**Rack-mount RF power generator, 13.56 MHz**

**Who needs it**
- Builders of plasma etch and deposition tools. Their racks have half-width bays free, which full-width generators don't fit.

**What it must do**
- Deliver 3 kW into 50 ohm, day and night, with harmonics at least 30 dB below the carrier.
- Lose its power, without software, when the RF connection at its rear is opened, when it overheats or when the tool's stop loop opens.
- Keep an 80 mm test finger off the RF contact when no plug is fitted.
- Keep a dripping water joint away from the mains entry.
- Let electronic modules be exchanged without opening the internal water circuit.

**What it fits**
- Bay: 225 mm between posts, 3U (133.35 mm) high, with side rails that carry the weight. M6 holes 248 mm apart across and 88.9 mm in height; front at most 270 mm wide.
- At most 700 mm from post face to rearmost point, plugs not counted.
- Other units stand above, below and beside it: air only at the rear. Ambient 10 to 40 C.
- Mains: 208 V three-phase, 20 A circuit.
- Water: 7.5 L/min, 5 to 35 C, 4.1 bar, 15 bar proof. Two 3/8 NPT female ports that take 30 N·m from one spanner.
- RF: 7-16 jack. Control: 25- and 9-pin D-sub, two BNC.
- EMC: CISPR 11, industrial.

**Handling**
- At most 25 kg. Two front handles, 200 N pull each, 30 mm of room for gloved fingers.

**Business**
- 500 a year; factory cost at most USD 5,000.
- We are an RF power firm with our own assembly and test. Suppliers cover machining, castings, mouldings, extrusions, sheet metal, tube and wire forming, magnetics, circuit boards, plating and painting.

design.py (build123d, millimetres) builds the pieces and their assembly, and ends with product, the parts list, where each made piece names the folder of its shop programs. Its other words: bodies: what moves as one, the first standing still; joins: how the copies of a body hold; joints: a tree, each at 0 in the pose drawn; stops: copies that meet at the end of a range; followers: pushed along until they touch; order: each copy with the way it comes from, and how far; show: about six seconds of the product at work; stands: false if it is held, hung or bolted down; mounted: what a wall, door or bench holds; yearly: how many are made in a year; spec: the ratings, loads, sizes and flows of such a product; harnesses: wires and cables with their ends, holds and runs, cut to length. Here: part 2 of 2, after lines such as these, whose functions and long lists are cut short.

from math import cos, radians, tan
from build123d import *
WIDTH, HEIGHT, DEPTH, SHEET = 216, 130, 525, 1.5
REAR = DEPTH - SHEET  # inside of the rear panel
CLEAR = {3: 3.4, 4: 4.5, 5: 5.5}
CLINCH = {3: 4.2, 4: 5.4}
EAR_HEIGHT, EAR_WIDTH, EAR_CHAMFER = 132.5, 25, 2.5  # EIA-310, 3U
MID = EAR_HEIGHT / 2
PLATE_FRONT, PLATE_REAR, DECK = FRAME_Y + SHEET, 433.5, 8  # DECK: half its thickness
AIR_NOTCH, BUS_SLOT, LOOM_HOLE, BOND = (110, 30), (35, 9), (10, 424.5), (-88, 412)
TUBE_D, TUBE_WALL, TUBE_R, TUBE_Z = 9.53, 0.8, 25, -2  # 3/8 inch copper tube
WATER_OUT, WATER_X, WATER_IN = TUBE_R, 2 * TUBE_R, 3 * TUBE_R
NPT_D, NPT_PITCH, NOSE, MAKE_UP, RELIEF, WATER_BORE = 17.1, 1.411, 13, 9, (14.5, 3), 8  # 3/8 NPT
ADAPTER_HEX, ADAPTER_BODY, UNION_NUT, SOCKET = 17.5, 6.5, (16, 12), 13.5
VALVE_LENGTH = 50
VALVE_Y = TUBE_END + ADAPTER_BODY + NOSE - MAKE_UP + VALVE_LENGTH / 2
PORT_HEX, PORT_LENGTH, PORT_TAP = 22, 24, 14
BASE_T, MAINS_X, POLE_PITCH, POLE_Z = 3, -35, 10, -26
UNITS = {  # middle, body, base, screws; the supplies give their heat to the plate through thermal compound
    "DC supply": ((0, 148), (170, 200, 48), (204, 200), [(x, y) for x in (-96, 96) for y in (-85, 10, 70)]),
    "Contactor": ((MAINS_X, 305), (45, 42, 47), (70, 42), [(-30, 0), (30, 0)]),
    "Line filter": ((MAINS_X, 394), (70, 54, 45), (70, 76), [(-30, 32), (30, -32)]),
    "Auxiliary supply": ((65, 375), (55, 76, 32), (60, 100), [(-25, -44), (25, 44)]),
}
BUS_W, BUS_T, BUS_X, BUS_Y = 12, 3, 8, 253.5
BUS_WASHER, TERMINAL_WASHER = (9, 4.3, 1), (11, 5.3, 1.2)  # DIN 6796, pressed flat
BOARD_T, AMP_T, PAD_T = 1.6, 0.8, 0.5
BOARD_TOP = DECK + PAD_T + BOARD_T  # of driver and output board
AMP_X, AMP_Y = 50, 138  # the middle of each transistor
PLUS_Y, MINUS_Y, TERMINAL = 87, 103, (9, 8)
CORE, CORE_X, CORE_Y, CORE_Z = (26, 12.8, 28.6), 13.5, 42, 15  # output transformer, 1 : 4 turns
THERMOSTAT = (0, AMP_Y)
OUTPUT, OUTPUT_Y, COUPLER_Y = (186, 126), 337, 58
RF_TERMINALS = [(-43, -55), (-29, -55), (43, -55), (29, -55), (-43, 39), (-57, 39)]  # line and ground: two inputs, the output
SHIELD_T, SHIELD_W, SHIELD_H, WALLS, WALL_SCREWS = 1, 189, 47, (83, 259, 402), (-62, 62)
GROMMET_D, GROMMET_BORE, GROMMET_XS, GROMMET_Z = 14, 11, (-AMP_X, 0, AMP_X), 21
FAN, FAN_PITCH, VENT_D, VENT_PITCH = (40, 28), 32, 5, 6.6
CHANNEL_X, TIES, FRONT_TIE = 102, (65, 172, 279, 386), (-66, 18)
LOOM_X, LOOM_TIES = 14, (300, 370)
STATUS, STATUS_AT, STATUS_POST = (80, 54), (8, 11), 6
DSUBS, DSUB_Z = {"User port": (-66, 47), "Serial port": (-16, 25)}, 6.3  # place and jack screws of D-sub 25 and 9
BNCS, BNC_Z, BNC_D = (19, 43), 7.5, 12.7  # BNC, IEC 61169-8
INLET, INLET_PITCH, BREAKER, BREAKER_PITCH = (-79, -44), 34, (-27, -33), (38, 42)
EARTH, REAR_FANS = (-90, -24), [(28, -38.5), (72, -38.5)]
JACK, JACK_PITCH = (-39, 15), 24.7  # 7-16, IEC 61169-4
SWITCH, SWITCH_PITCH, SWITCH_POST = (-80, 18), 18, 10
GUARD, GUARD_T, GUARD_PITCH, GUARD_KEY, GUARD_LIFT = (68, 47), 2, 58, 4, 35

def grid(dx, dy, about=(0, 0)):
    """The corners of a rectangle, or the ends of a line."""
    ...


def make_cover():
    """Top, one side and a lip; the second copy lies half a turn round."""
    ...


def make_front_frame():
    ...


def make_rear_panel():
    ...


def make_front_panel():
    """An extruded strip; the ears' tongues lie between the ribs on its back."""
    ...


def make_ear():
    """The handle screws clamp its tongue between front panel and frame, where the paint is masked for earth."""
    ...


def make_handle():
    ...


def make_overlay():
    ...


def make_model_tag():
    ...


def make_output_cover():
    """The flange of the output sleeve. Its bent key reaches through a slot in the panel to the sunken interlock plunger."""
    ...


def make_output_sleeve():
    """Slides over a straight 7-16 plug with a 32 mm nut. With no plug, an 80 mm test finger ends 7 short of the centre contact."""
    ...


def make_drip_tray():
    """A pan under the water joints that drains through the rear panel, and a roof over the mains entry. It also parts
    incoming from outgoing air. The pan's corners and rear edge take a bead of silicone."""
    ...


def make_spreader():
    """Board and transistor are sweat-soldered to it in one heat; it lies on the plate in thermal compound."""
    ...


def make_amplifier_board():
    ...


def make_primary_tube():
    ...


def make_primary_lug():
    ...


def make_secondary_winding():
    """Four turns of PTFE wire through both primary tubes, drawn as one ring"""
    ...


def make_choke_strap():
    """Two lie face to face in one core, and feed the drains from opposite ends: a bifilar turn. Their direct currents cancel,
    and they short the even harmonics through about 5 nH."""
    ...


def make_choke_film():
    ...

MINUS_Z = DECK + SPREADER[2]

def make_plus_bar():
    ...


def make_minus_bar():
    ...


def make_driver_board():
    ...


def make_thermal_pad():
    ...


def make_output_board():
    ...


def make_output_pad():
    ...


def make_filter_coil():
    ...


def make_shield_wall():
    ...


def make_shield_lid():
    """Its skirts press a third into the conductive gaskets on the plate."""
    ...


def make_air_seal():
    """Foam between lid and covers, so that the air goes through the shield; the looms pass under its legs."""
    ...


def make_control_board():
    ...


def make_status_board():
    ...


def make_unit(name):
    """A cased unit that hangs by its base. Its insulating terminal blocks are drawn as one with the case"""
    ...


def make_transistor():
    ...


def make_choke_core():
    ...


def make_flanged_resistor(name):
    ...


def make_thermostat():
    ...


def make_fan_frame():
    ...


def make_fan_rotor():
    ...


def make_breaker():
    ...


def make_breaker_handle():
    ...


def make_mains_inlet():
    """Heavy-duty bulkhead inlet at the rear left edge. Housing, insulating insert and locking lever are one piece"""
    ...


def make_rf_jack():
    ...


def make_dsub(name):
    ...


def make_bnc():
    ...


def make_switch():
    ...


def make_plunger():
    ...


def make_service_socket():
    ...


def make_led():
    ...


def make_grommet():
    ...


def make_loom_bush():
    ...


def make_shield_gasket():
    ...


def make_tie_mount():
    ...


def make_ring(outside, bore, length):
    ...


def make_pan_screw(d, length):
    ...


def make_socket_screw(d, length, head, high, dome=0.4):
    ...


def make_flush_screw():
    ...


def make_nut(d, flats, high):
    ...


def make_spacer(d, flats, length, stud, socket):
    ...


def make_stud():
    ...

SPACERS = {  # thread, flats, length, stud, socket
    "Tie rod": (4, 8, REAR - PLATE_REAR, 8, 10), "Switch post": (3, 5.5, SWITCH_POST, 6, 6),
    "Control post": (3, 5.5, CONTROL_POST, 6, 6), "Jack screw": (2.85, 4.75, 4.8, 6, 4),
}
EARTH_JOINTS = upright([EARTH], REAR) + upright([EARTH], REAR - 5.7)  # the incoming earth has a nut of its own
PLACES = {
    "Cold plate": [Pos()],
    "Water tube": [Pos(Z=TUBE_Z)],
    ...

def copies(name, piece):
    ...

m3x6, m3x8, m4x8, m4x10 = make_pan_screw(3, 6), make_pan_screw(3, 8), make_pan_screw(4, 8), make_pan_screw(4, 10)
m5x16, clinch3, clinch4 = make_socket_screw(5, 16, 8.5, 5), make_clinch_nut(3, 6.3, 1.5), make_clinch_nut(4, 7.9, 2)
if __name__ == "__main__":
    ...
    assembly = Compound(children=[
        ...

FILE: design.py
        *copies("Port plate screw", make_pan_screw(4, 12)),  # Port plate screw
        *copies("Drip tray", make_drip_tray()),  # Drip tray
        *copies("Tray screw", m4x8),  # Tray screw
        *copies("Thermostat", make_thermostat()),  # Thermostat
        *copies("Thermostat screw", m3x8),  # Thermostat screw
        *copies("DC supply", make_unit("DC supply")),  # DC supply
        *copies("Contactor", make_unit("Contactor")),  # Contactor
        *copies("Line filter", make_unit("Line filter")),  # Line filter
        *copies("Auxiliary supply", make_unit("Auxiliary supply")),  # Auxiliary supply
        *copies("Unit screw", m4x10),  # Unit screw
        *copies("Spreader", make_spreader()),  # Spreader
        *copies("Amplifier board", make_amplifier_board()),  # Amplifier board
        *copies("Amplifier screw", m3x6),  # Amplifier screw
        *copies("Power transistor", make_transistor()),  # Power transistor
        *copies("Rail terminal", make_ring(TERMINAL[0], 4, TERMINAL[1])),  # Rail terminal
        *copies("Primary tube", make_primary_tube()),  # Primary tube
        *copies("Ferrite sleeve", make_ring(*CORE)),  # Ferrite sleeve
        *copies("Primary lug", make_primary_lug()),  # Primary lug
        *copies("Secondary winding", make_secondary_winding()),  # Secondary winding
        *copies("Choke strap", make_choke_strap()),  # Choke strap
        *copies("Choke film", make_choke_film()),  # Choke film
        *copies("Choke core", make_choke_core()),  # Choke core
        *copies("Spreader screw", make_socket_screw(4, 16, 7, 4)),  # Spreader screw
        *copies("Plus bar", make_plus_bar()),  # Plus bar
        *copies("Minus bar", make_minus_bar()),  # Minus bar
        *copies("Bus washer", make_ring(*BUS_WASHER)),  # Bus washer
        *copies("Bus screw", m4x10),  # Bus screw
        *copies("Terminal washer", make_ring(*TERMINAL_WASHER)),  # Terminal washer
        *copies("Terminal screw", m5x16),  # Terminal screw
        *copies("Thermal pad", make_thermal_pad()),  # Thermal pad
        *copies("Driver board", make_driver_board()),  # Driver board
        *copies("Driver screw", m3x8),  # Driver screw
        *copies("Balance resistor", make_flanged_resistor("Balance resistor")),  # Balance resistor
        *copies("Harmonic load", make_flanged_resistor("Harmonic load")),  # Harmonic load
        *copies("Resistor screw", m3x8),  # Resistor screw
        *copies("Output pad", make_output_pad()),  # Output pad
        *copies("Output board", make_output_board()),  # Output board
        *copies("Filter coil", make_filter_coil()),  # Filter coil
        *copies("Output screw", m3x8),  # Output screw
        *copies("RF terminal", make_ring(TERMINAL[0], 4, TERMINAL[1])),  # RF terminal
        *copies("RF terminal washer", make_ring(*BUS_WASHER)),  # RF terminal washer
        *copies("RF terminal screw", m4x8),  # RF terminal screw
        *copies("Shield wall", make_shield_wall()),  # Shield wall
        *copies("Grommet", make_grommet()),  # Grommet
        *copies("Loom bush", make_loom_bush()),  # Loom bush
        *copies("Wall nut", clinch3),  # Wall nut
        *copies("Wall screw", m3x6),  # Wall screw
        *copies("Shield gasket", make_shield_gasket()),  # Shield gasket
        *copies("Shield lid", make_shield_lid()),  # Shield lid
        *copies("Air seal", make_air_seal()),  # Air seal
        *copies("Lid screw", m3x6),  # Lid screw
        *copies("Fan", make_fan_frame()),  # Fan
        *copies("Fan rotor", make_fan_rotor()),  # Fan rotor
        *copies("Fan screw", make_pan_screw(3, 35)),  # Fan screw
        *copies("Fan nut", make_nut(3, 5.5, 4)),  # Fan nut
        *copies("Tie mount", make_tie_mount()),  # Tie mount
        *copies("Control post", make_spacer(*SPACERS["Control post"])),  # Control post
        *copies("Control board", make_control_board()),  # Control board
        *copies("Control screw", m3x6),  # Control screw
        *copies("User port", make_dsub("User port")),  # User port
        *copies("Serial port", make_dsub("Serial port")),  # Serial port
        *copies("Jack screw", make_spacer(*SPACERS["Jack screw"])),  # Jack screw
        *copies("Sync jack", make_bnc()),  # Sync jack
        *copies("Sync nut", make_nut(BNC_D, 16, 2.5)),  # Sync nut
        *copies("Tie rod", make_spacer(*SPACERS["Tie rod"])),  # Tie rod
        *copies("Rear panel", make_rear_panel()),  # Rear panel
        *copies("Rear screw", m4x10),  # Rear screw
        *copies("Rear nut", clinch3),  # Rear nut
        *copies("Side nut", clinch4),  # Side nut
        *copies("Earth stud", make_stud()),  # Earth stud
        *copies("Earth washer", make_ring(10, 5.3, 1)),  # Earth washer
        *copies("Earth nut", make_nut(5, 8, 4.7)),  # Earth nut
        *copies("Bond washer", make_ring(*BUS_WASHER)),  # Bond washer
        *copies("Bond screw", m4x10),  # Bond screw
        *copies("Mains inlet", make_mains_inlet()),  # Mains inlet
        *copies("Inlet screw", m3x6),  # Inlet screw
        *copies("Breaker", make_breaker()),  # Breaker
        *copies("Breaker handle", make_breaker_handle()),  # Breaker handle
        *copies("Breaker screw", m3x6),  # Breaker screw
        *copies("RF jack", make_rf_jack()),  # RF jack
        *copies("RF jack screw", m3x8),  # RF jack screw
        *copies("Switch post", make_spacer(*SPACERS["Switch post"])),  # Switch post
        *copies("Interlock switch", make_switch()),  # Interlock switch
        *copies("Interlock plunger", make_plunger()),  # Interlock plunger
        *copies("Switch screw", m3x6),  # Switch screw
        *copies("Output cover", make_output_cover()),  # Output cover
        *copies("Output sleeve", make_output_sleeve()),  # Output sleeve
        *copies("Output cover screw", m4x10),  # Output cover screw
        *copies("Front frame", make_front_frame()),  # Front frame
        *copies("Frame nut", clinch3),  # Frame nut
        *copies("Frame screw", make_socket_screw(4, 10, 7.6, 2.2, 1.9)),  # Frame screw
        *copies("Ear", make_ear()),  # Ear
        *copies("Front panel", make_front_panel()),  # Front panel
        *copies("Status standoff", make_ring(CLINCH[3], 3, STATUS_POST)),  # Status standoff
        *copies("Status board", make_status_board()),  # Status board
        *copies("Green LED", make_led()),  # Green LED
        *copies("Yellow LED", make_led()),  # Yellow LED
        *copies("Service socket", make_service_socket()),  # Service socket
        *copies("Status screw", m3x6),  # Status screw
        *copies("Overlay", make_overlay()),  # Overlay
        *copies("Model tag", make_model_tag()),  # Model tag
        *copies("Handle", make_handle()),  # Handle
        *copies("Handle screw", m5x16),  # Handle screw
        *copies("Cover", make_cover()),  # Cover
        *copies("Seam nut", clinch3),  # Seam nut
        *copies("Cover screw", make_flush_screw()),  # Cover screw
        *copies("Side screw", m4x10),  # Side screw
    ])


def every(*names):
    return [f"{name}-{i + 1}" for name in names for i in range(len(PLACES[name]))]


def share(name, i, of):
    """The copies that belong to the i-th of several like sub-assemblies."""
    count = len(PLACES[name]) // of
    return every(name)[i * count:(i + 1) * count]


def joined(how, host, *names):
    return [[copy, to, how] for i, to in enumerate(every(host)) for name in names for copy in share(name, i, len(PLACES[host]))]


def at(x, y, z):
    return [x, y, z + MID]


PX, NX, PY, NY, PZ, NZ = [1, 0, 0], [-1, 0, 0], [0, 1, 0], [0, -1, 0], [0, 0, 1], [0, 0, -1]


def put(way, *names, travel=80):
    return {"put": [c for n in names for c in (every(n) if n in PLACES else [n])], "from": way, "travel": travel}


def fasten(*names, sign=1):
    """Steps that bring pieces in along their own axes. Screws with no spring washer or lock nut take thread lock."""
    steps = {}
    for copy in put(None, *names)["put"]:
        name, number = copy.rsplit("-", 1)
        way = tuple(sign * round(v) for v in Plane(PLACES[name][int(number) - 1]).z_dir)
        steps.setdefault((name, way), []).append(copy)
    return [put(list(way), *some, travel=20) for (_, way), some in steps.items()]


def group(name, first, *steps):
    return {"group": name, "steps": [{"put": [first]}, *steps]}


def half_steps(i):
    lugs = share("Primary lug", i, 4)
    return group(f"half {i + 1}", f"Primary tube-{i + 1}", put(PY, f"Ferrite sleeve-{i + 1}"), put(PY, lugs[0]), put(NY, lugs[1]))


def choke_steps(i):
    straps, cores = share("Choke strap", i, 2), share("Choke core", i, 2)
    return group(f"choke {i + 1}", straps[0], put(NY, f"Choke film-{i + 1}"), put(NY, straps[1]), put(PY, cores[0]), put(NY, cores[1]))


def amplifier_steps(i):
    parts = ("Amplifier board", "Rail terminal", "Amplifier screw", "Power transistor")
    return group(f"amplifier {i + 1}", f"Spreader-{i + 1}", *[put(PZ, *share(name, i, 2)) for name in parts], put(PZ, f"@choke {i + 1}"),
                 put(PZ, f"@half {2 * i + 1}"), put(PZ, f"@half {2 * i + 2}"), {"put": [f"Secondary winding-{i + 1}"], "in_place": "wound"})


def line_steps(i, unit):
    return [group(f"line {i}", unit, put(NY, f"Tube adapter-{i}"), put(PY, f"Water port-{i}")), put(PY, f"@line {i}")]


def wall_steps(i):
    return [group(f"wall {i + 1}", f"Shield wall-{i + 1}", *fasten(*share("Wall nut", i, 3), *share("Grommet", i, 3))),
            put(PZ, f"@wall {i + 1}"), *fasten(*share("Wall screw", i, 3))]


def cover_steps(i, side):
    return [group(f"cover {i + 1}", f"Cover-{i + 1}", *fasten(*share("Seam nut", i, 2))), put(side, f"@cover {i + 1}", travel=250)]


ORDER = [
    *[half_steps(i) for i in range(4)], *[steps(i) for i in range(2) for steps in (choke_steps, amplifier_steps)],
    {"put": ["Cold plate-1"]}, put(NZ, "Water tube"),
    *line_steps(1, "Flow sensor-1"), *line_steps(2, "Solenoid valve-1"),  # clocked by the port plate, and tested for leaks on the bare plate
    *fasten("Tie rod", "Tie mount", "Loom bush", "Thermostat", "Thermostat screw"),
    group("frame", "Front frame-1", *fasten("Frame nut")), put(NY, "@frame"), *fasten("Frame screw"),
    group("status", "Status board-1", put(NY, "Green LED", "Yellow LED", "Service socket")),
    group("front", "Front panel-1", *fasten("Status standoff", sign=-1), put(PY, "@status"), *fasten("Status screw", "Overlay", "Model tag")),
    put(NY, "Ear"), put(NY, "@front"), put(NY, "Handle"), *fasten("Handle screw"),
    put(NZ, "DC supply"), *fasten(*every("Unit screw")[:6]),
    put(PZ, "@amplifier 1"), put(PZ, "@amplifier 2"), *fasten("Spreader screw"),
    put(PZ, "Minus bar"), put(PZ, "Plus bar"), *fasten("Bus washer", "Bus screw", "Terminal washer", "Terminal screw"),
    *[{"put": [copy], "path": [[0, 8, 0], [0, 0, -80]]} for copy in every("Contactor", "Line filter")],  # each slides onto its short links
    put(NZ, "Auxiliary supply"), *fasten(*every("Unit screw")[6:]), put(NZ, "Drip tray"), *fasten("Tray screw"),
    *[{"put": [copy], "path": [[0, 0, 35], [0, 10, 0], [0, 0, 60]]} for copy in every("Thermal pad", "Driver board")],
    *fasten("Driver screw", "Output pad"),
    group("output", "Output board-1", put(PZ, "Filter coil", "RF terminal")), put(PZ, "@output"),
    *fasten("Output screw", "Balance resistor", "Harmonic load", "Resistor screw"),
    group("switch", "Interlock switch-1", put(PY, "Interlock plunger"), *fasten("Switch post")),
    group("rear", "Rear panel-1", *fasten("Rear nut", "Side nut"), put(PY, "Earth stud"), put(PY, "Mains inlet", "RF jack"),
          *fasten("Inlet screw", "RF jack screw"), put(NY, "Breaker", "Breaker handle"), put(NY, "@switch"), put(NY, "Fan", "Fan rotor"),
          *fasten("Breaker screw", "Switch screw", "Fan screw", "Fan nut")),
    put(PY, "@rear"), *fasten("Rear screw", "Port plate", "Port plate screw"),
    group("control", "Control board-1", put(PZ, "User port", "Serial port", "Sync jack")), *fasten("Control post"),
    {"put": ["@control"], "path": [[0, -37, 0], [0, 0, 60]]}, *fasten("Control screw", "Jack screw"),
    *wall_steps(0), *wall_steps(1), *wall_steps(2), *fasten("Shield gasket", "Sync nut"),
    *fasten("Earth washer-1", "Earth nut-1"), *fasten("Earth washer-2", "Earth nut-2", "Bond washer", "Bond screw"),
    *fasten("RF terminal washer", "RF terminal screw"), put(PZ, "Shield lid"), *fasten("Lid screw"), put(PZ, "Air seal"),
    *cover_steps(0, NX), *cover_steps(1, PX), *fasten("Cover screw", "Side screw"),
    group("guard", "Output cover-1", put(PY, "Output sleeve")), put(PY, "@guard"), *fasten("Output cover screw"),
]


# Wiring
def on(piece, by, point, out, **more):
    return {"on": piece if "-" in piece else f"{piece}-1", "by": by, "at": at(*point), "out": out, **more}


def plug(board, ref, **more):
    return {"board": board if "-" in board else f"{board} board-1", "ref": ref, **more}


def poles(name, side, x=MAINS_X):
    (_, y), (_, length, _), _, _ = UNITS[name]
    return on(name, "ferrule", (x, y + side * (length / 2 + 4), POLE_Z - DECK), [0, side, 0], row=PX, pitch=POLE_PITCH)


def cores(nets, size, amps, a="a", b="b", first=1):
    """Wires from pin to pin; nets: each net's name and its colour."""
    pairs = [net.split(":") for net in nets.split()]
    return [[net, f"{a}.{first + i}", f"{b}.{1 + i}", f"{size} {colour}", amps] for i, (net, colour) in enumerate(pairs)]


def link(name, a, b, way, wires=(), cover=None, **more):
    run = ["a", *[at(*step) if isinstance(step, tuple) else step for step in way], "b"]
    return {"name": name, "after": "Sync nut-1", "ends": {"a": a, "b": b}, "runs": [{"via": run, "cover": cover} if cover else run],
            "wires": wires, **more}


def coax(kind, d, **more):
    return [{"kind": f"{kind} coax", "d": d, "from": "a", "to": "b", **more}]


def channel(side, d):
    """The ties beside the shield, from the front to the rear."""
    mounts = every("Tie mount")[(side > 0) * len(TIES):]
    return {f"t{i}": {"tie": mounts[i], "at": at(side * CHANNEL_X, y, DECK + 4 + d / 2), "along": NY} for i, y in enumerate(TIES)}


def rings(pair, out):
    """The ends of an RF lead on a pair of the output board's terminals."""
    points = [at(x, OUTPUT_Y + y, BOARD_TOP + TERMINAL[1]) for x, y in RF_TERMINALS[2 * pair:2 * pair + 2]]
    return {"on": f"RF terminal-{2 * pair + 1}", "by": "ring M4", "at": [(a + b) / 2 for a, b in zip(*points)], "out": out, "row": PZ,
            "pins": dict(zip("12", points))}


ALONG = ["t3", 108, "t2", 108, "t1", 108, "t0"]
MAINS, SIGNAL, LEADS = "AWG12 PTFE 600 V", "AWG26 PTFE", "AWG24"
STRAIGHT = "by length: each lead reaches only its own amplifier, and is wired pin to pin"
PHASES = cores("L1:brown L2:black L3:grey", MAINS, 16)
LINE, LOAD = (on("Breaker", "ferrule", (BREAKER[0], REAR - 47, BREAKER[1] + z), NY, row=PX, pitch=19) for z in (-15, 12))
HARNESSES = [
    link("Inlet", on("Mains inlet", "ferrule", (INLET[0], DEPTH - 14, INLET[1] - 5), NY, row=NX, pitch=6.5), LINE,
         [120, (-76, 470, -49), (-55, 444, -49)], PHASES),
    link("Earth", on("Mains inlet", "ferrule", (INLET[0], DEPTH - 14, INLET[1] + 5), NY),
         on("Earth stud", "ring M5", (EARTH[0], REAR, EARTH[1]), PX, row=NY), [80, (-68, 510, -24), (-73, 494, -31)],
         cores("PE:green-yellow", MAINS, 0)),
    link("Bond", on("Earth nut", "ring M5", EARTH_JOINTS[1].position, [0.8, 0, 0.6], row=NY), on("Cold plate", "ring M4", (*BOND, -DECK), PY, row=NZ),
         [105, (-75, 500, -13), (-84, 450, -13)], cores("PE:green-yellow", MAINS, 0), after="Earth nut-1"),
    link("Breaker", LOAD, poles("Line filter", 1), [46], PHASES),
    link("Filter", poles("Line filter", -1), poles("Contactor", 1), [24], PHASES, after="Line filter-1"),
    link("Contactor", poles("Contactor", -1), poles("DC supply", 1), [18], PHASES, after="Contactor-1"),
    link("Auxiliary mains", on("Line filter", "ferrule", (0, 376, -36), PX, row=PZ, pitch=8), poles("Auxiliary supply", -1, 65),
         [135, (24, 355, -36), (26, 320, -36), (45, 302, -34)], cores("L1:brown L2:black", MAINS, 0.4)),
    {"name": "Supplies", "after": "Sync nut-1",
     "ends": {"a": plug("Control", "J6", fitted_in_place=True), "aux": poles("Auxiliary supply", 1, 65),
              "coil": on("Contactor", "ferrule", (-12.5, 290, -34), PX, row=PZ, pitch=8),
              "dc": on("DC supply", "JST XH 4", (40, 248, -30), PY, row=PX),
              **{f"p{i}": plug("Control", f"J{9 + i}", keyed="either fan may take either socket") for i in (1, 2)},
              **{f"fan{i}": on(f"Fan-{i}", "lead", (x - 9, REAR - FAN[1], z + 18), NY) for i, (x, z) in enumerate(REAR_FANS, 1)}},
     "holds": {"x": {"at": at(LOOM_HOLE[0], 416, 28), "along": NZ}, "y": {"at": at(*LOOM_HOLE, -14), "along": NZ},
               **{f"t{i}": {"tie": every("Tie mount")[i - 2], "at": at(LOOM_X, y, -DECK - 6), "along": NY} for i, y in enumerate(LOOM_TIES)}},
     "runs": [["a", 40, "x"], ["p1", 55, "x"], ["p2", 45, "x"], ["x", 46, at(*LOOM_HOLE, DECK), "y"], ["y", 75, at(40, 436, -36), "aux"],
              ["y", 80, at(14, 445, -27), "fan1"], ["y", 100, at(30, 450, -28), "fan2"], ["y", 60, "t1", 71, "t0"], ["t0", 37, "coil"], ["t0", 65, "dc"]],
     "wires": (cores("VIN:red GND:black", "AWG22", 2.2, b="aux") + cores("LOOP:orange COIL:blue", LEADS, 0.13, b="coil", first=3)
               + cores("DC_ON:white RAIL:yellow RAIL_SET:green GND:black", LEADS, 0.01, b="dc", first=5)
               + [wire for i in (1, 2) for wire in cores("+24V:red GND:black STALL:yellow", "AWG26", 0.3, f"p{i}", f"fan{i}")])},
    link("Valve", plug("Control", "J12"), on("Solenoid valve", "lead", (WATER_IN, VALVE_Y - 15, 40), NY), [58], cores("+24V:red VALVE:blue", LEADS, 0.25)),
    link("Flow", plug("Control", "J13"), on("Flow sensor", "lead", (WATER_OUT - 10, VALVE_Y - 6, 17), NX), [120, (-36, 416, 44), (-25, 440, 28)],
         cores("+5V:red FLOW:yellow GND:black", LEADS, 0.01)),
    link("Interlock", plug("Control", "J14"), on("Interlock switch", "lead", (SWITCH[0], REAR - SWITCH_POST - 22, SWITCH[1]), NY),
         [110, (-68, 416, 44), (-70, 440, 28)], cores("COOL:red COVER:orange", LEADS, 0.13)),
    link("Thermostat", plug("Driver", "J7"), on("Thermostat", "lead", (0, THERMOSTAT[1] - 16.5, DECK + 3), NY), [70, (0, WALLS[0], GROMMET_Z)],
         cores("+24V:red COOL:white", SIGNAL, 0.13), "twisted"),
    {"name": "Front", "after": "Sync nut-1",
     "ends": {"a": plug("Control", "J7"), "b": plug("Status", "J2"), "c": plug("Control", "J8"), "d": plug("Driver", "J2")},
     "holds": {**channel(-1, 5.4), "f": {"tie": "Tie mount-9", "at": at(*FRONT_TIE, DECK + 6), "along": PX}},
     "runs": [["a", 120, at(-101, 468, 44), at(-101, 440, 20), *ALONG, 70, "f", 95, at(-20, 28, 34), "b"], ["c", 90, at(-101, 438, 46), "t3"],
              ["t0", 75, at(-85, 44, 28), "d"]],
     "wires": (cores("LED1:brown LED2:orange LED3:yellow LED4:green LED5:blue LED6:violet GND:black +3V3:red TX:white RX:grey", SIGNAL, 0.05)
               + cores("AMPS1:brown TEMP1:orange AMPS2:yellow TEMP2:green BIAS:blue GND:black GND:black +24V:red COOL:white", SIGNAL, 1, "c", "d"))},
    link("Carrier", plug("Control", "J5", exit=NY), plug("Driver", "J1", exit=NY),
         [120, (85, 440, 32), *ALONG, 110, (76, 28, 18)], holds=channel(1, 1.8), cables=coax("RG178", 1.8, amps=0.01)),
    *[harness for i, x in ((1, -AMP_X), (2, AMP_X)) for harness in (
        link(f"Drive {i}", plug("Driver", f"J{i + 4}", exit=[-x / AMP_X, 0, 0], keyed=STRAIGHT), plug(f"Amplifier board-{i}", "J4", exit=NY, keyed=STRAIGHT),
             [60, (x + 2, WALLS[0], GROMMET_Z - 3)], cables=coax("RG178", 1.8, amps=0.3)),
        link(f"Sense {i}", plug("Driver", f"J{i + 2}", keyed=STRAIGHT), plug(f"Amplifier board-{i}", "J1", keyed=STRAIGHT),
             [48, (x - 2, WALLS[0], GROMMET_Z + 2)], cores(f"AMPS{i}>AMPS:brown TEMP{i}>TEMP:orange GND:black BIAS:blue", SIGNAL, 0.01)),
        link(f"Amplifier {i}", on(f"Secondary winding-{i}", "lead", (x, AMP_Y + CORE_Y + 27, MINUS_Z + AMP_T + CORE_Z), PY), rings(i - 1, NY),
             [80, (x, AMP_Y + PLUS_Y, 37), (x, WALLS[1], GROMMET_Z)], cores(f"AMP{i}:white GND:black", "AWG16 PTFE", 6), "twisted"))],
    link("Coupler", plug("Control", "J9"), plug("Output", "J4"), [60, (40, 415, 40), (AMP_X, WALLS[2], GROMMET_Z + 2)],
         cores("GND:black REF:yellow FWD:white GND:black", SIGNAL, 0.01), "twisted"),
    link("RF output", rings(2, PY), on("RF jack", "lead", (JACK[0], DEPTH - 10, JACK[1]), NY),
         [136, (-AMP_X, WALLS[2], GROMMET_Z)], cables=coax("RG400", 5, cores=[["OUT", "1", "1", "white", 8.4], ["GND", "2", "2", "black", 8.4]])),
]


def made(material, finish, *names):
    return {name: {"folder": name.lower().replace(" ", "_"), "material": material, "finish": finish} for name in names}


def standard(size, *names, **more):
    return {name: {"bought": size, **more} for name in names}


def bought(what, finish, grams, *threads, **more):
    return {"bought": what, "finish": finish, "grams": grams, "threads": [t for some in threads for t in some], **more}


def thread(d, z0, z1, points=((0, 0),), male=False):
    pitch = {2.85: 0.635, 3: 0.5, 4: 0.7, BNC_D: 0.907, NPT_D: NPT_PITCH, 29: 1.5}[d]
    return [{"male": male, "d": d, "pitch": pitch, "from": [x, y, z0], "to": [x, y, z1]} for x, y in points]


PIPE_ENDS = [thread(NPT_D, s * VALVE_LENGTH / 2, s * (VALVE_LENGTH / 2 - 12)) for s in (-1, 1)]
PIECES = {
    **made("galvanised steel DX51D", "#605f5d paint", "Cover"),
    **made("steel DC01", "zinc steel", "Front frame", "Rear panel", "Output cover"),
    **made("mild steel S235", "zinc steel", "Output sleeve", "Port plate"),
    **made("aluminium 6063-T6", "#8f8b88 paint", "Front panel"),
    **made("aluminium 5052-H32", "#8f8b88 paint", "Ear"),
    **made("aluminium 5052-H32", "aluminium", "Shield wall", "Shield lid", "Drip tray"),
    **made("aluminium 6061-T6", "nickel", "Cold plate"),
    **made("stainless steel 304", "stainless steel", "Handle"),
    **made("PC", "#d4d4d2 plastic", "Overlay", "Model tag"),
    **made("copper", "copper", "Water tube", "Primary tube"),
    **made("copper", "nickel", "Spreader"),
    **made("copper ETP", "tin", "Plus bar", "Minus bar", "Primary lug", "Choke strap"),
    **made("polyimide film", "#b5701c plastic", "Choke film"),
    **made("copper ETP", "silver", "Filter coil"),
    **made("copper winding", "white plastic", "Secondary winding"),
    **made("silicone", "grey rubber", "Thermal pad", "Output pad"),
    **made("foam", "dark grey rubber", "Air seal"),
    **made("FR4", "green plastic", "Amplifier board", "Driver board", "Output board", "Control board", "Status board"),
    "DC supply": bought("baseplate-cooled power supply, 3-phase 208 V to 58 V 6 kW, output programmable, with inrush limiter", "aluminium", 3400,
                        [{"male": False, "d": 5, "pitch": 0.8, "from": [x, 104, POLE_Z], "to": [x, 89, POLE_Z]} for x in (-BUS_X, BUS_X)]),
    "Auxiliary supply": bought("fused power supply 208 V to 24 V 75 W", "aluminium", 220),
    "Contactor": bought("contactor 3-pole 25 A, coil 24 V 3 W", "grey plastic", 220),
    "Line filter": bought("mains line filter 3-phase 250 V 20 A", "zinc steel", 380),
    "Mains inlet": bought("heavy-duty mains inlet 3P+PE 400 V 40 A with locking lever", "zinc steel", 70, thread(3, 0, 7, grid(INLET_PITCH, 0))),
    "Breaker": bought("circuit breaker switch 3-pole 240 V 20 A", "black plastic", 190, thread(3, 0, -8, grid(*BREAKER_PITCH))),
    "Breaker handle": bought("circuit breaker switch 3-pole 240 V 20 A", "white plastic", 3),
    "Interlock switch": bought("plunger interlock switch 30 V 3 A, spring return, with leads", "black plastic", 10, thread(3, 0, -7, grid(0, SWITCH_PITCH))),
    "Interlock plunger": bought("plunger interlock switch 30 V 3 A, spring return, with leads", "red plastic", 1),
    "Fan": bought("fan 40 x 40 x 28, 24 V 7 W, 10 L/s, 330 Pa, with stall alarm", "black plastic", 38),
    "Fan rotor": bought("fan 40 x 40 x 28, 24 V 7 W, 10 L/s, 330 Pa, with stall alarm", "black plastic", 12),
    "Thermostat": bought("bimetal thermostat TO-220, normally closed, opens at 80 C, 48 V 0.5 A, with leads", "black plastic", 3),
    "Tube adapter": bought("compression connector, 3/8 tube x 3/8 NPT male, with nut and olive", "brass", 38,
                           thread(NPT_D, ADAPTER_BODY + NOSE, ADAPTER_BODY + RELIEF[1], male=True), material="brass"),
    "Water port": bought("hexagon pipe adapter, 3/8 NPT male x 3/8 NPT female", "brass", 72, thread(NPT_D, -NOSE, -RELIEF[1], male=True),
                         thread(NPT_D, PORT_LENGTH, PORT_LENGTH - PORT_TAP), material="brass"),
    "Solenoid valve": bought("solenoid water valve 3/8 NPT, normally closed, 24 V 6 W, 16 bar", "brass", 300, *PIPE_ENDS),
    "Flow sensor": bought("water flow sensor 3/8 NPT, 1 to 15 L/min, 5 V, 16 bar", "brass", 200, *PIPE_ENDS),
    "Power transistor": bought("dual LDMOS RF power transistor SOT539B, 65 V, 2 kW output", "white ceramic", 12),
    "Ferrite sleeve": bought("ferrite sleeve 26 x 12.8 x 28.6, NiZn, permeability 125", "dark grey ceramic", 55, material="ferrite"),
    "Choke core": bought("half of a split ferrite sleeve 26 x 12.8 x 28.6, NiZn, permeability 125", "dark grey ceramic", 27, material="ferrite"),
    **{name: bought("surface-mount screw terminal M4, 70 A", "tin", 4, thread(4, TERMINAL[1], 0), material="brass")
       for name in ("Rail terminal", "RF terminal")},
    "Balance resistor": bought("flanged RF resistor 100 ohm, rated 500 W", "white ceramic", 20),
    "Harmonic load": bought("flanged RF resistor 50 ohm, rated 250 W", "white ceramic", 7),
    "RF jack": bought("7-16 flange jack 50 ohm, with RG400 lead", "silver", 75, thread(29, 21, 9, male=True)),
    **{name: bought(f"D-sub {pins} socket, right angle", "zinc steel", 12, thread(2.85, 0, -6, grid(DSUBS[name][1], 0)))
       for name, pins in zip(DSUBS, (25, 9))},
    "Sync jack": bought("BNC jack 50 ohm, right angle", "nickel", 12, thread(BNC_D, 8.7, 0, male=True)),
    "Sync nut": bought("BNC panel nut 1/2-28", "nickel", 2, thread(BNC_D, 0, 2.5)),
    **{name: bought("conical spring washer DIN 6796 M4", "zinc steel", 0.4) for name in ("Bus washer", "RF terminal washer", "Bond washer")},
    "Terminal washer": bought("conical spring washer DIN 6796 M5", "zinc steel", 0.7),
    "Earth washer": bought("toothed lock washer DIN 6797 M5", "zinc steel", 0.3),
    "Service socket": bought("micro USB socket, vertical", "black plastic", 0.3),
    "Grommet": bought("grommet 11 x 14 for 1 mm sheet", "black rubber", 1, material="silicone"),
    "Loom bush": bought("flanged nylon bush 11 x 14 x 16", "white plastic", 1, material="PA6"),
    "Shield gasket": bought("conductive fabric-over-foam gasket strip 3 x 3, self-adhesive", "grey rubber", 1, material="foam"),
    "Tie mount": bought("adhesive cable tie mount 8 x 14", "white plastic", 1, material="PA6"),
    **{name: bought(f"hexagon spacer {f'M{d}' if d in CLEAR else '4-40'} x {length:g}, male-female", "nickel", round(flats**2 * length / 140, 1),
                    thread(d, 0, -stud, male=True), thread(d, length, length - socket), material="brass")
       for name, (d, flats, length, stud, socket) in SPACERS.items()},
    **standard("LED 3", "Green LED", finish="#45b035 plastic"),
    **standard("LED 3", "Yellow LED", finish="#d8c020 plastic"),
    "Cover screw": bought("small-head countersunk screw M3x6, head 5 x 1", "stainless steel", 0.3, thread(3, -1, -6, male=True)),
    **standard("ISO7045 M3x6", "Amplifier screw", "Control screw", "Status screw", "Wall screw", "Lid screw",
               "Inlet screw", "Breaker screw", "Switch screw"),
    **standard("ISO7045 M3x8", "Driver screw", "Output screw", "Resistor screw", "Thermostat screw", "RF jack screw"),
    **standard("ISO7045 M4x8", "Tray screw", "RF terminal screw", finish="stainless steel"),
    **standard("ISO7045 M4x10", "Unit screw", "Bus screw", "Bond screw", "Rear screw", "Side screw", "Output cover screw", finish="stainless steel"),
    **standard("ISO7045 M4x12", "Port plate screw", finish="stainless steel"),
    **standard("ISO4762 M4x16", "Spreader screw"),
    **standard("ISO4762 M5x16", "Handle screw", "Terminal screw"),
    **standard("ISO7380 M4x10", "Frame screw"),
    **standard("ISO7045 M3x35", "Fan screw"),
    **standard("ISO10511 M3", "Fan nut"),
    **standard("CLINCH M3", "Seam nut", "Frame nut", "Rear nut", "Wall nut"),
    **standard("CLINCH M4", "Side nut"),
    **standard("STANDOFF M3x6", "Status standoff"),
    **standard("STUD M5x16", "Earth stud"),
    **standard("ISO4032 M5", "Earth nut"),
}


def joint(name, kind, copy, axis, **more):
    piece, number = copy.rsplit("-", 1)
    return {"name": name, "type": kind, "on": "frame", "moves": name, "at": at(*PLACES[piece][int(number) - 1].position), "axis": axis, **more}


MOVING = {"breaker": "Breaker handle-1", "left fan": "Fan rotor-1", "right fan": "Fan rotor-2", "plunger": "Interlock plunger-1",
          "output cover": "Output cover-1", "left screw": "Output cover screw-1", "right screw": "Output cover screw-2"}
UNDONE = {name: round(360 * 2 * GUARD_LIFT / 0.7) for name in ("left screw", "right screw")}

product = {
    "name": "Half-rack RF plasma generator",
    "yearly": 500,
    "pieces": PIECES,
    "bodies": {"frame": ["Cold plate-1"], **{name: [copy] for name, copy in MOVING.items()}, "output cover": every("Output cover", "Output sleeve")},
    "joins": [
        *joined("glue", "Cold plate", "Water tube", "Tie mount", "Loom bush", "Shield gasket"),  # the tube lies in heat-conducting epoxy
        *joined("crimp", "Water tube", "Tube adapter"),  # the nut swages the olive onto the tube
        *joined("weld", "Output cover", "Output sleeve"), *joined("glue", "Shield lid", "Air seal"),
        *joined("glue", "Choke film", "Choke strap"), *joined("glue", "Choke strap", "Choke core"),
        *[[*share("Choke core", i, 2), "glue"] for i in range(2)],
        *joined("press", "Cover", "Seam nut"), *joined("press", "Front frame", "Frame nut"), *joined("press", "Shield wall", "Wall nut"),
        *joined("press", "Rear panel", "Rear nut", "Side nut", "Earth stud"), *joined("press", "Front panel", "Status standoff"),
        *joined("glue", "Front panel", "Overlay", "Model tag"), *joined("snap", "Shield wall", "Grommet"),
        *joined("glue", "Primary tube", "Ferrite sleeve"), *joined("solder", "Primary tube", "Primary lug"),
        *joined("linked", "Secondary winding", "Primary tube"),  # threaded through by hand
        *joined("solder", "Amplifier board", "Power transistor", "Rail terminal", "Primary lug", "Choke strap"),
        *joined("solder", "Spreader", "Power transistor", "Amplifier board"),
        *joined("solder", "Output board", "Filter coil", "RF terminal", "Balance resistor", "Harmonic load"),
        *joined("solder", "Control board", "User port", "Serial port", "Sync jack"),
        *joined("solder", "Status board", "Green LED", "Yellow LED", "Service socket"),
    ],
    "joints": [
        joint("breaker", "hinge", MOVING["breaker"], PX, range=[0, 50], holds_by=["Breaker-1", "Breaker handle-1"]),
        *[joint(name, "hinge", MOVING[name], PY) for name in ("left fan", "right fan")],
        *[joint(name, "screw", MOVING[name], PY, pitch=0.7, range=[0, turn], comes_out=True) for name, turn in UNDONE.items()],
        joint("output cover", "slide", MOVING["output cover"], PY, range=[0, GUARD_LIFT], after=UNDONE, comes_out=True),
        joint("plunger", "slide", MOVING["plunger"], PY, range=[0, 3]),
    ],
    "stops": [{"joint": "output cover", "at": 0, "between": ["Output cover-1", "Rear panel-1"]}],
    "followers": [{"joint": "plunger", "between": ["Interlock plunger-1", "Output cover-1"], "toward": 1}],
    "harnesses": HARNESSES,
    "order": ORDER,
    "show": [{"move": {"breaker": 50}, "seconds": 1}, {"light": True, "seconds": 1},
             {"move": {"left fan": 2880, "right fan": 2880}, "seconds": 4, "steady": True}],
    "stands": False,
    "mounted": ["Ear-1", "Ear-2", "Cover-1"],  # bolted by the ears, lying on the rack's side rails
    "spec": {
        "size": [WIDTH + 2 * EAR_WIDTH, None, EAR_HEIGHT], "volts": 208, "watts": 5500, "bar": 4.14, "range_c": [10, 40],
        "wetted": every("Water tube", "Tube adapter", "Water port", "Solenoid valve", "Flow sensor"), "meets": ["water"],
        "mates": [["RF jack-1", "7-16 jack"], ["RF jack-1", "M29x1.5"], ["Water port-1", "3/8 NPT"], ["Water port-2", "3/8 NPT"]],
        "flows": [{"of": "water", "bar": 4.14, "in": at(WATER_IN, DEPTH + 8, TUBE_Z), "out": at(WATER_OUT, DEPTH + 8, TUBE_Z), "bore": 7.3}],
        "loads": [{"in": "Water tube-1", "bar": 15}, *[{"on": copy, "newtons": 200, "way": NY} for copy in every("Handle")]],
    },
}
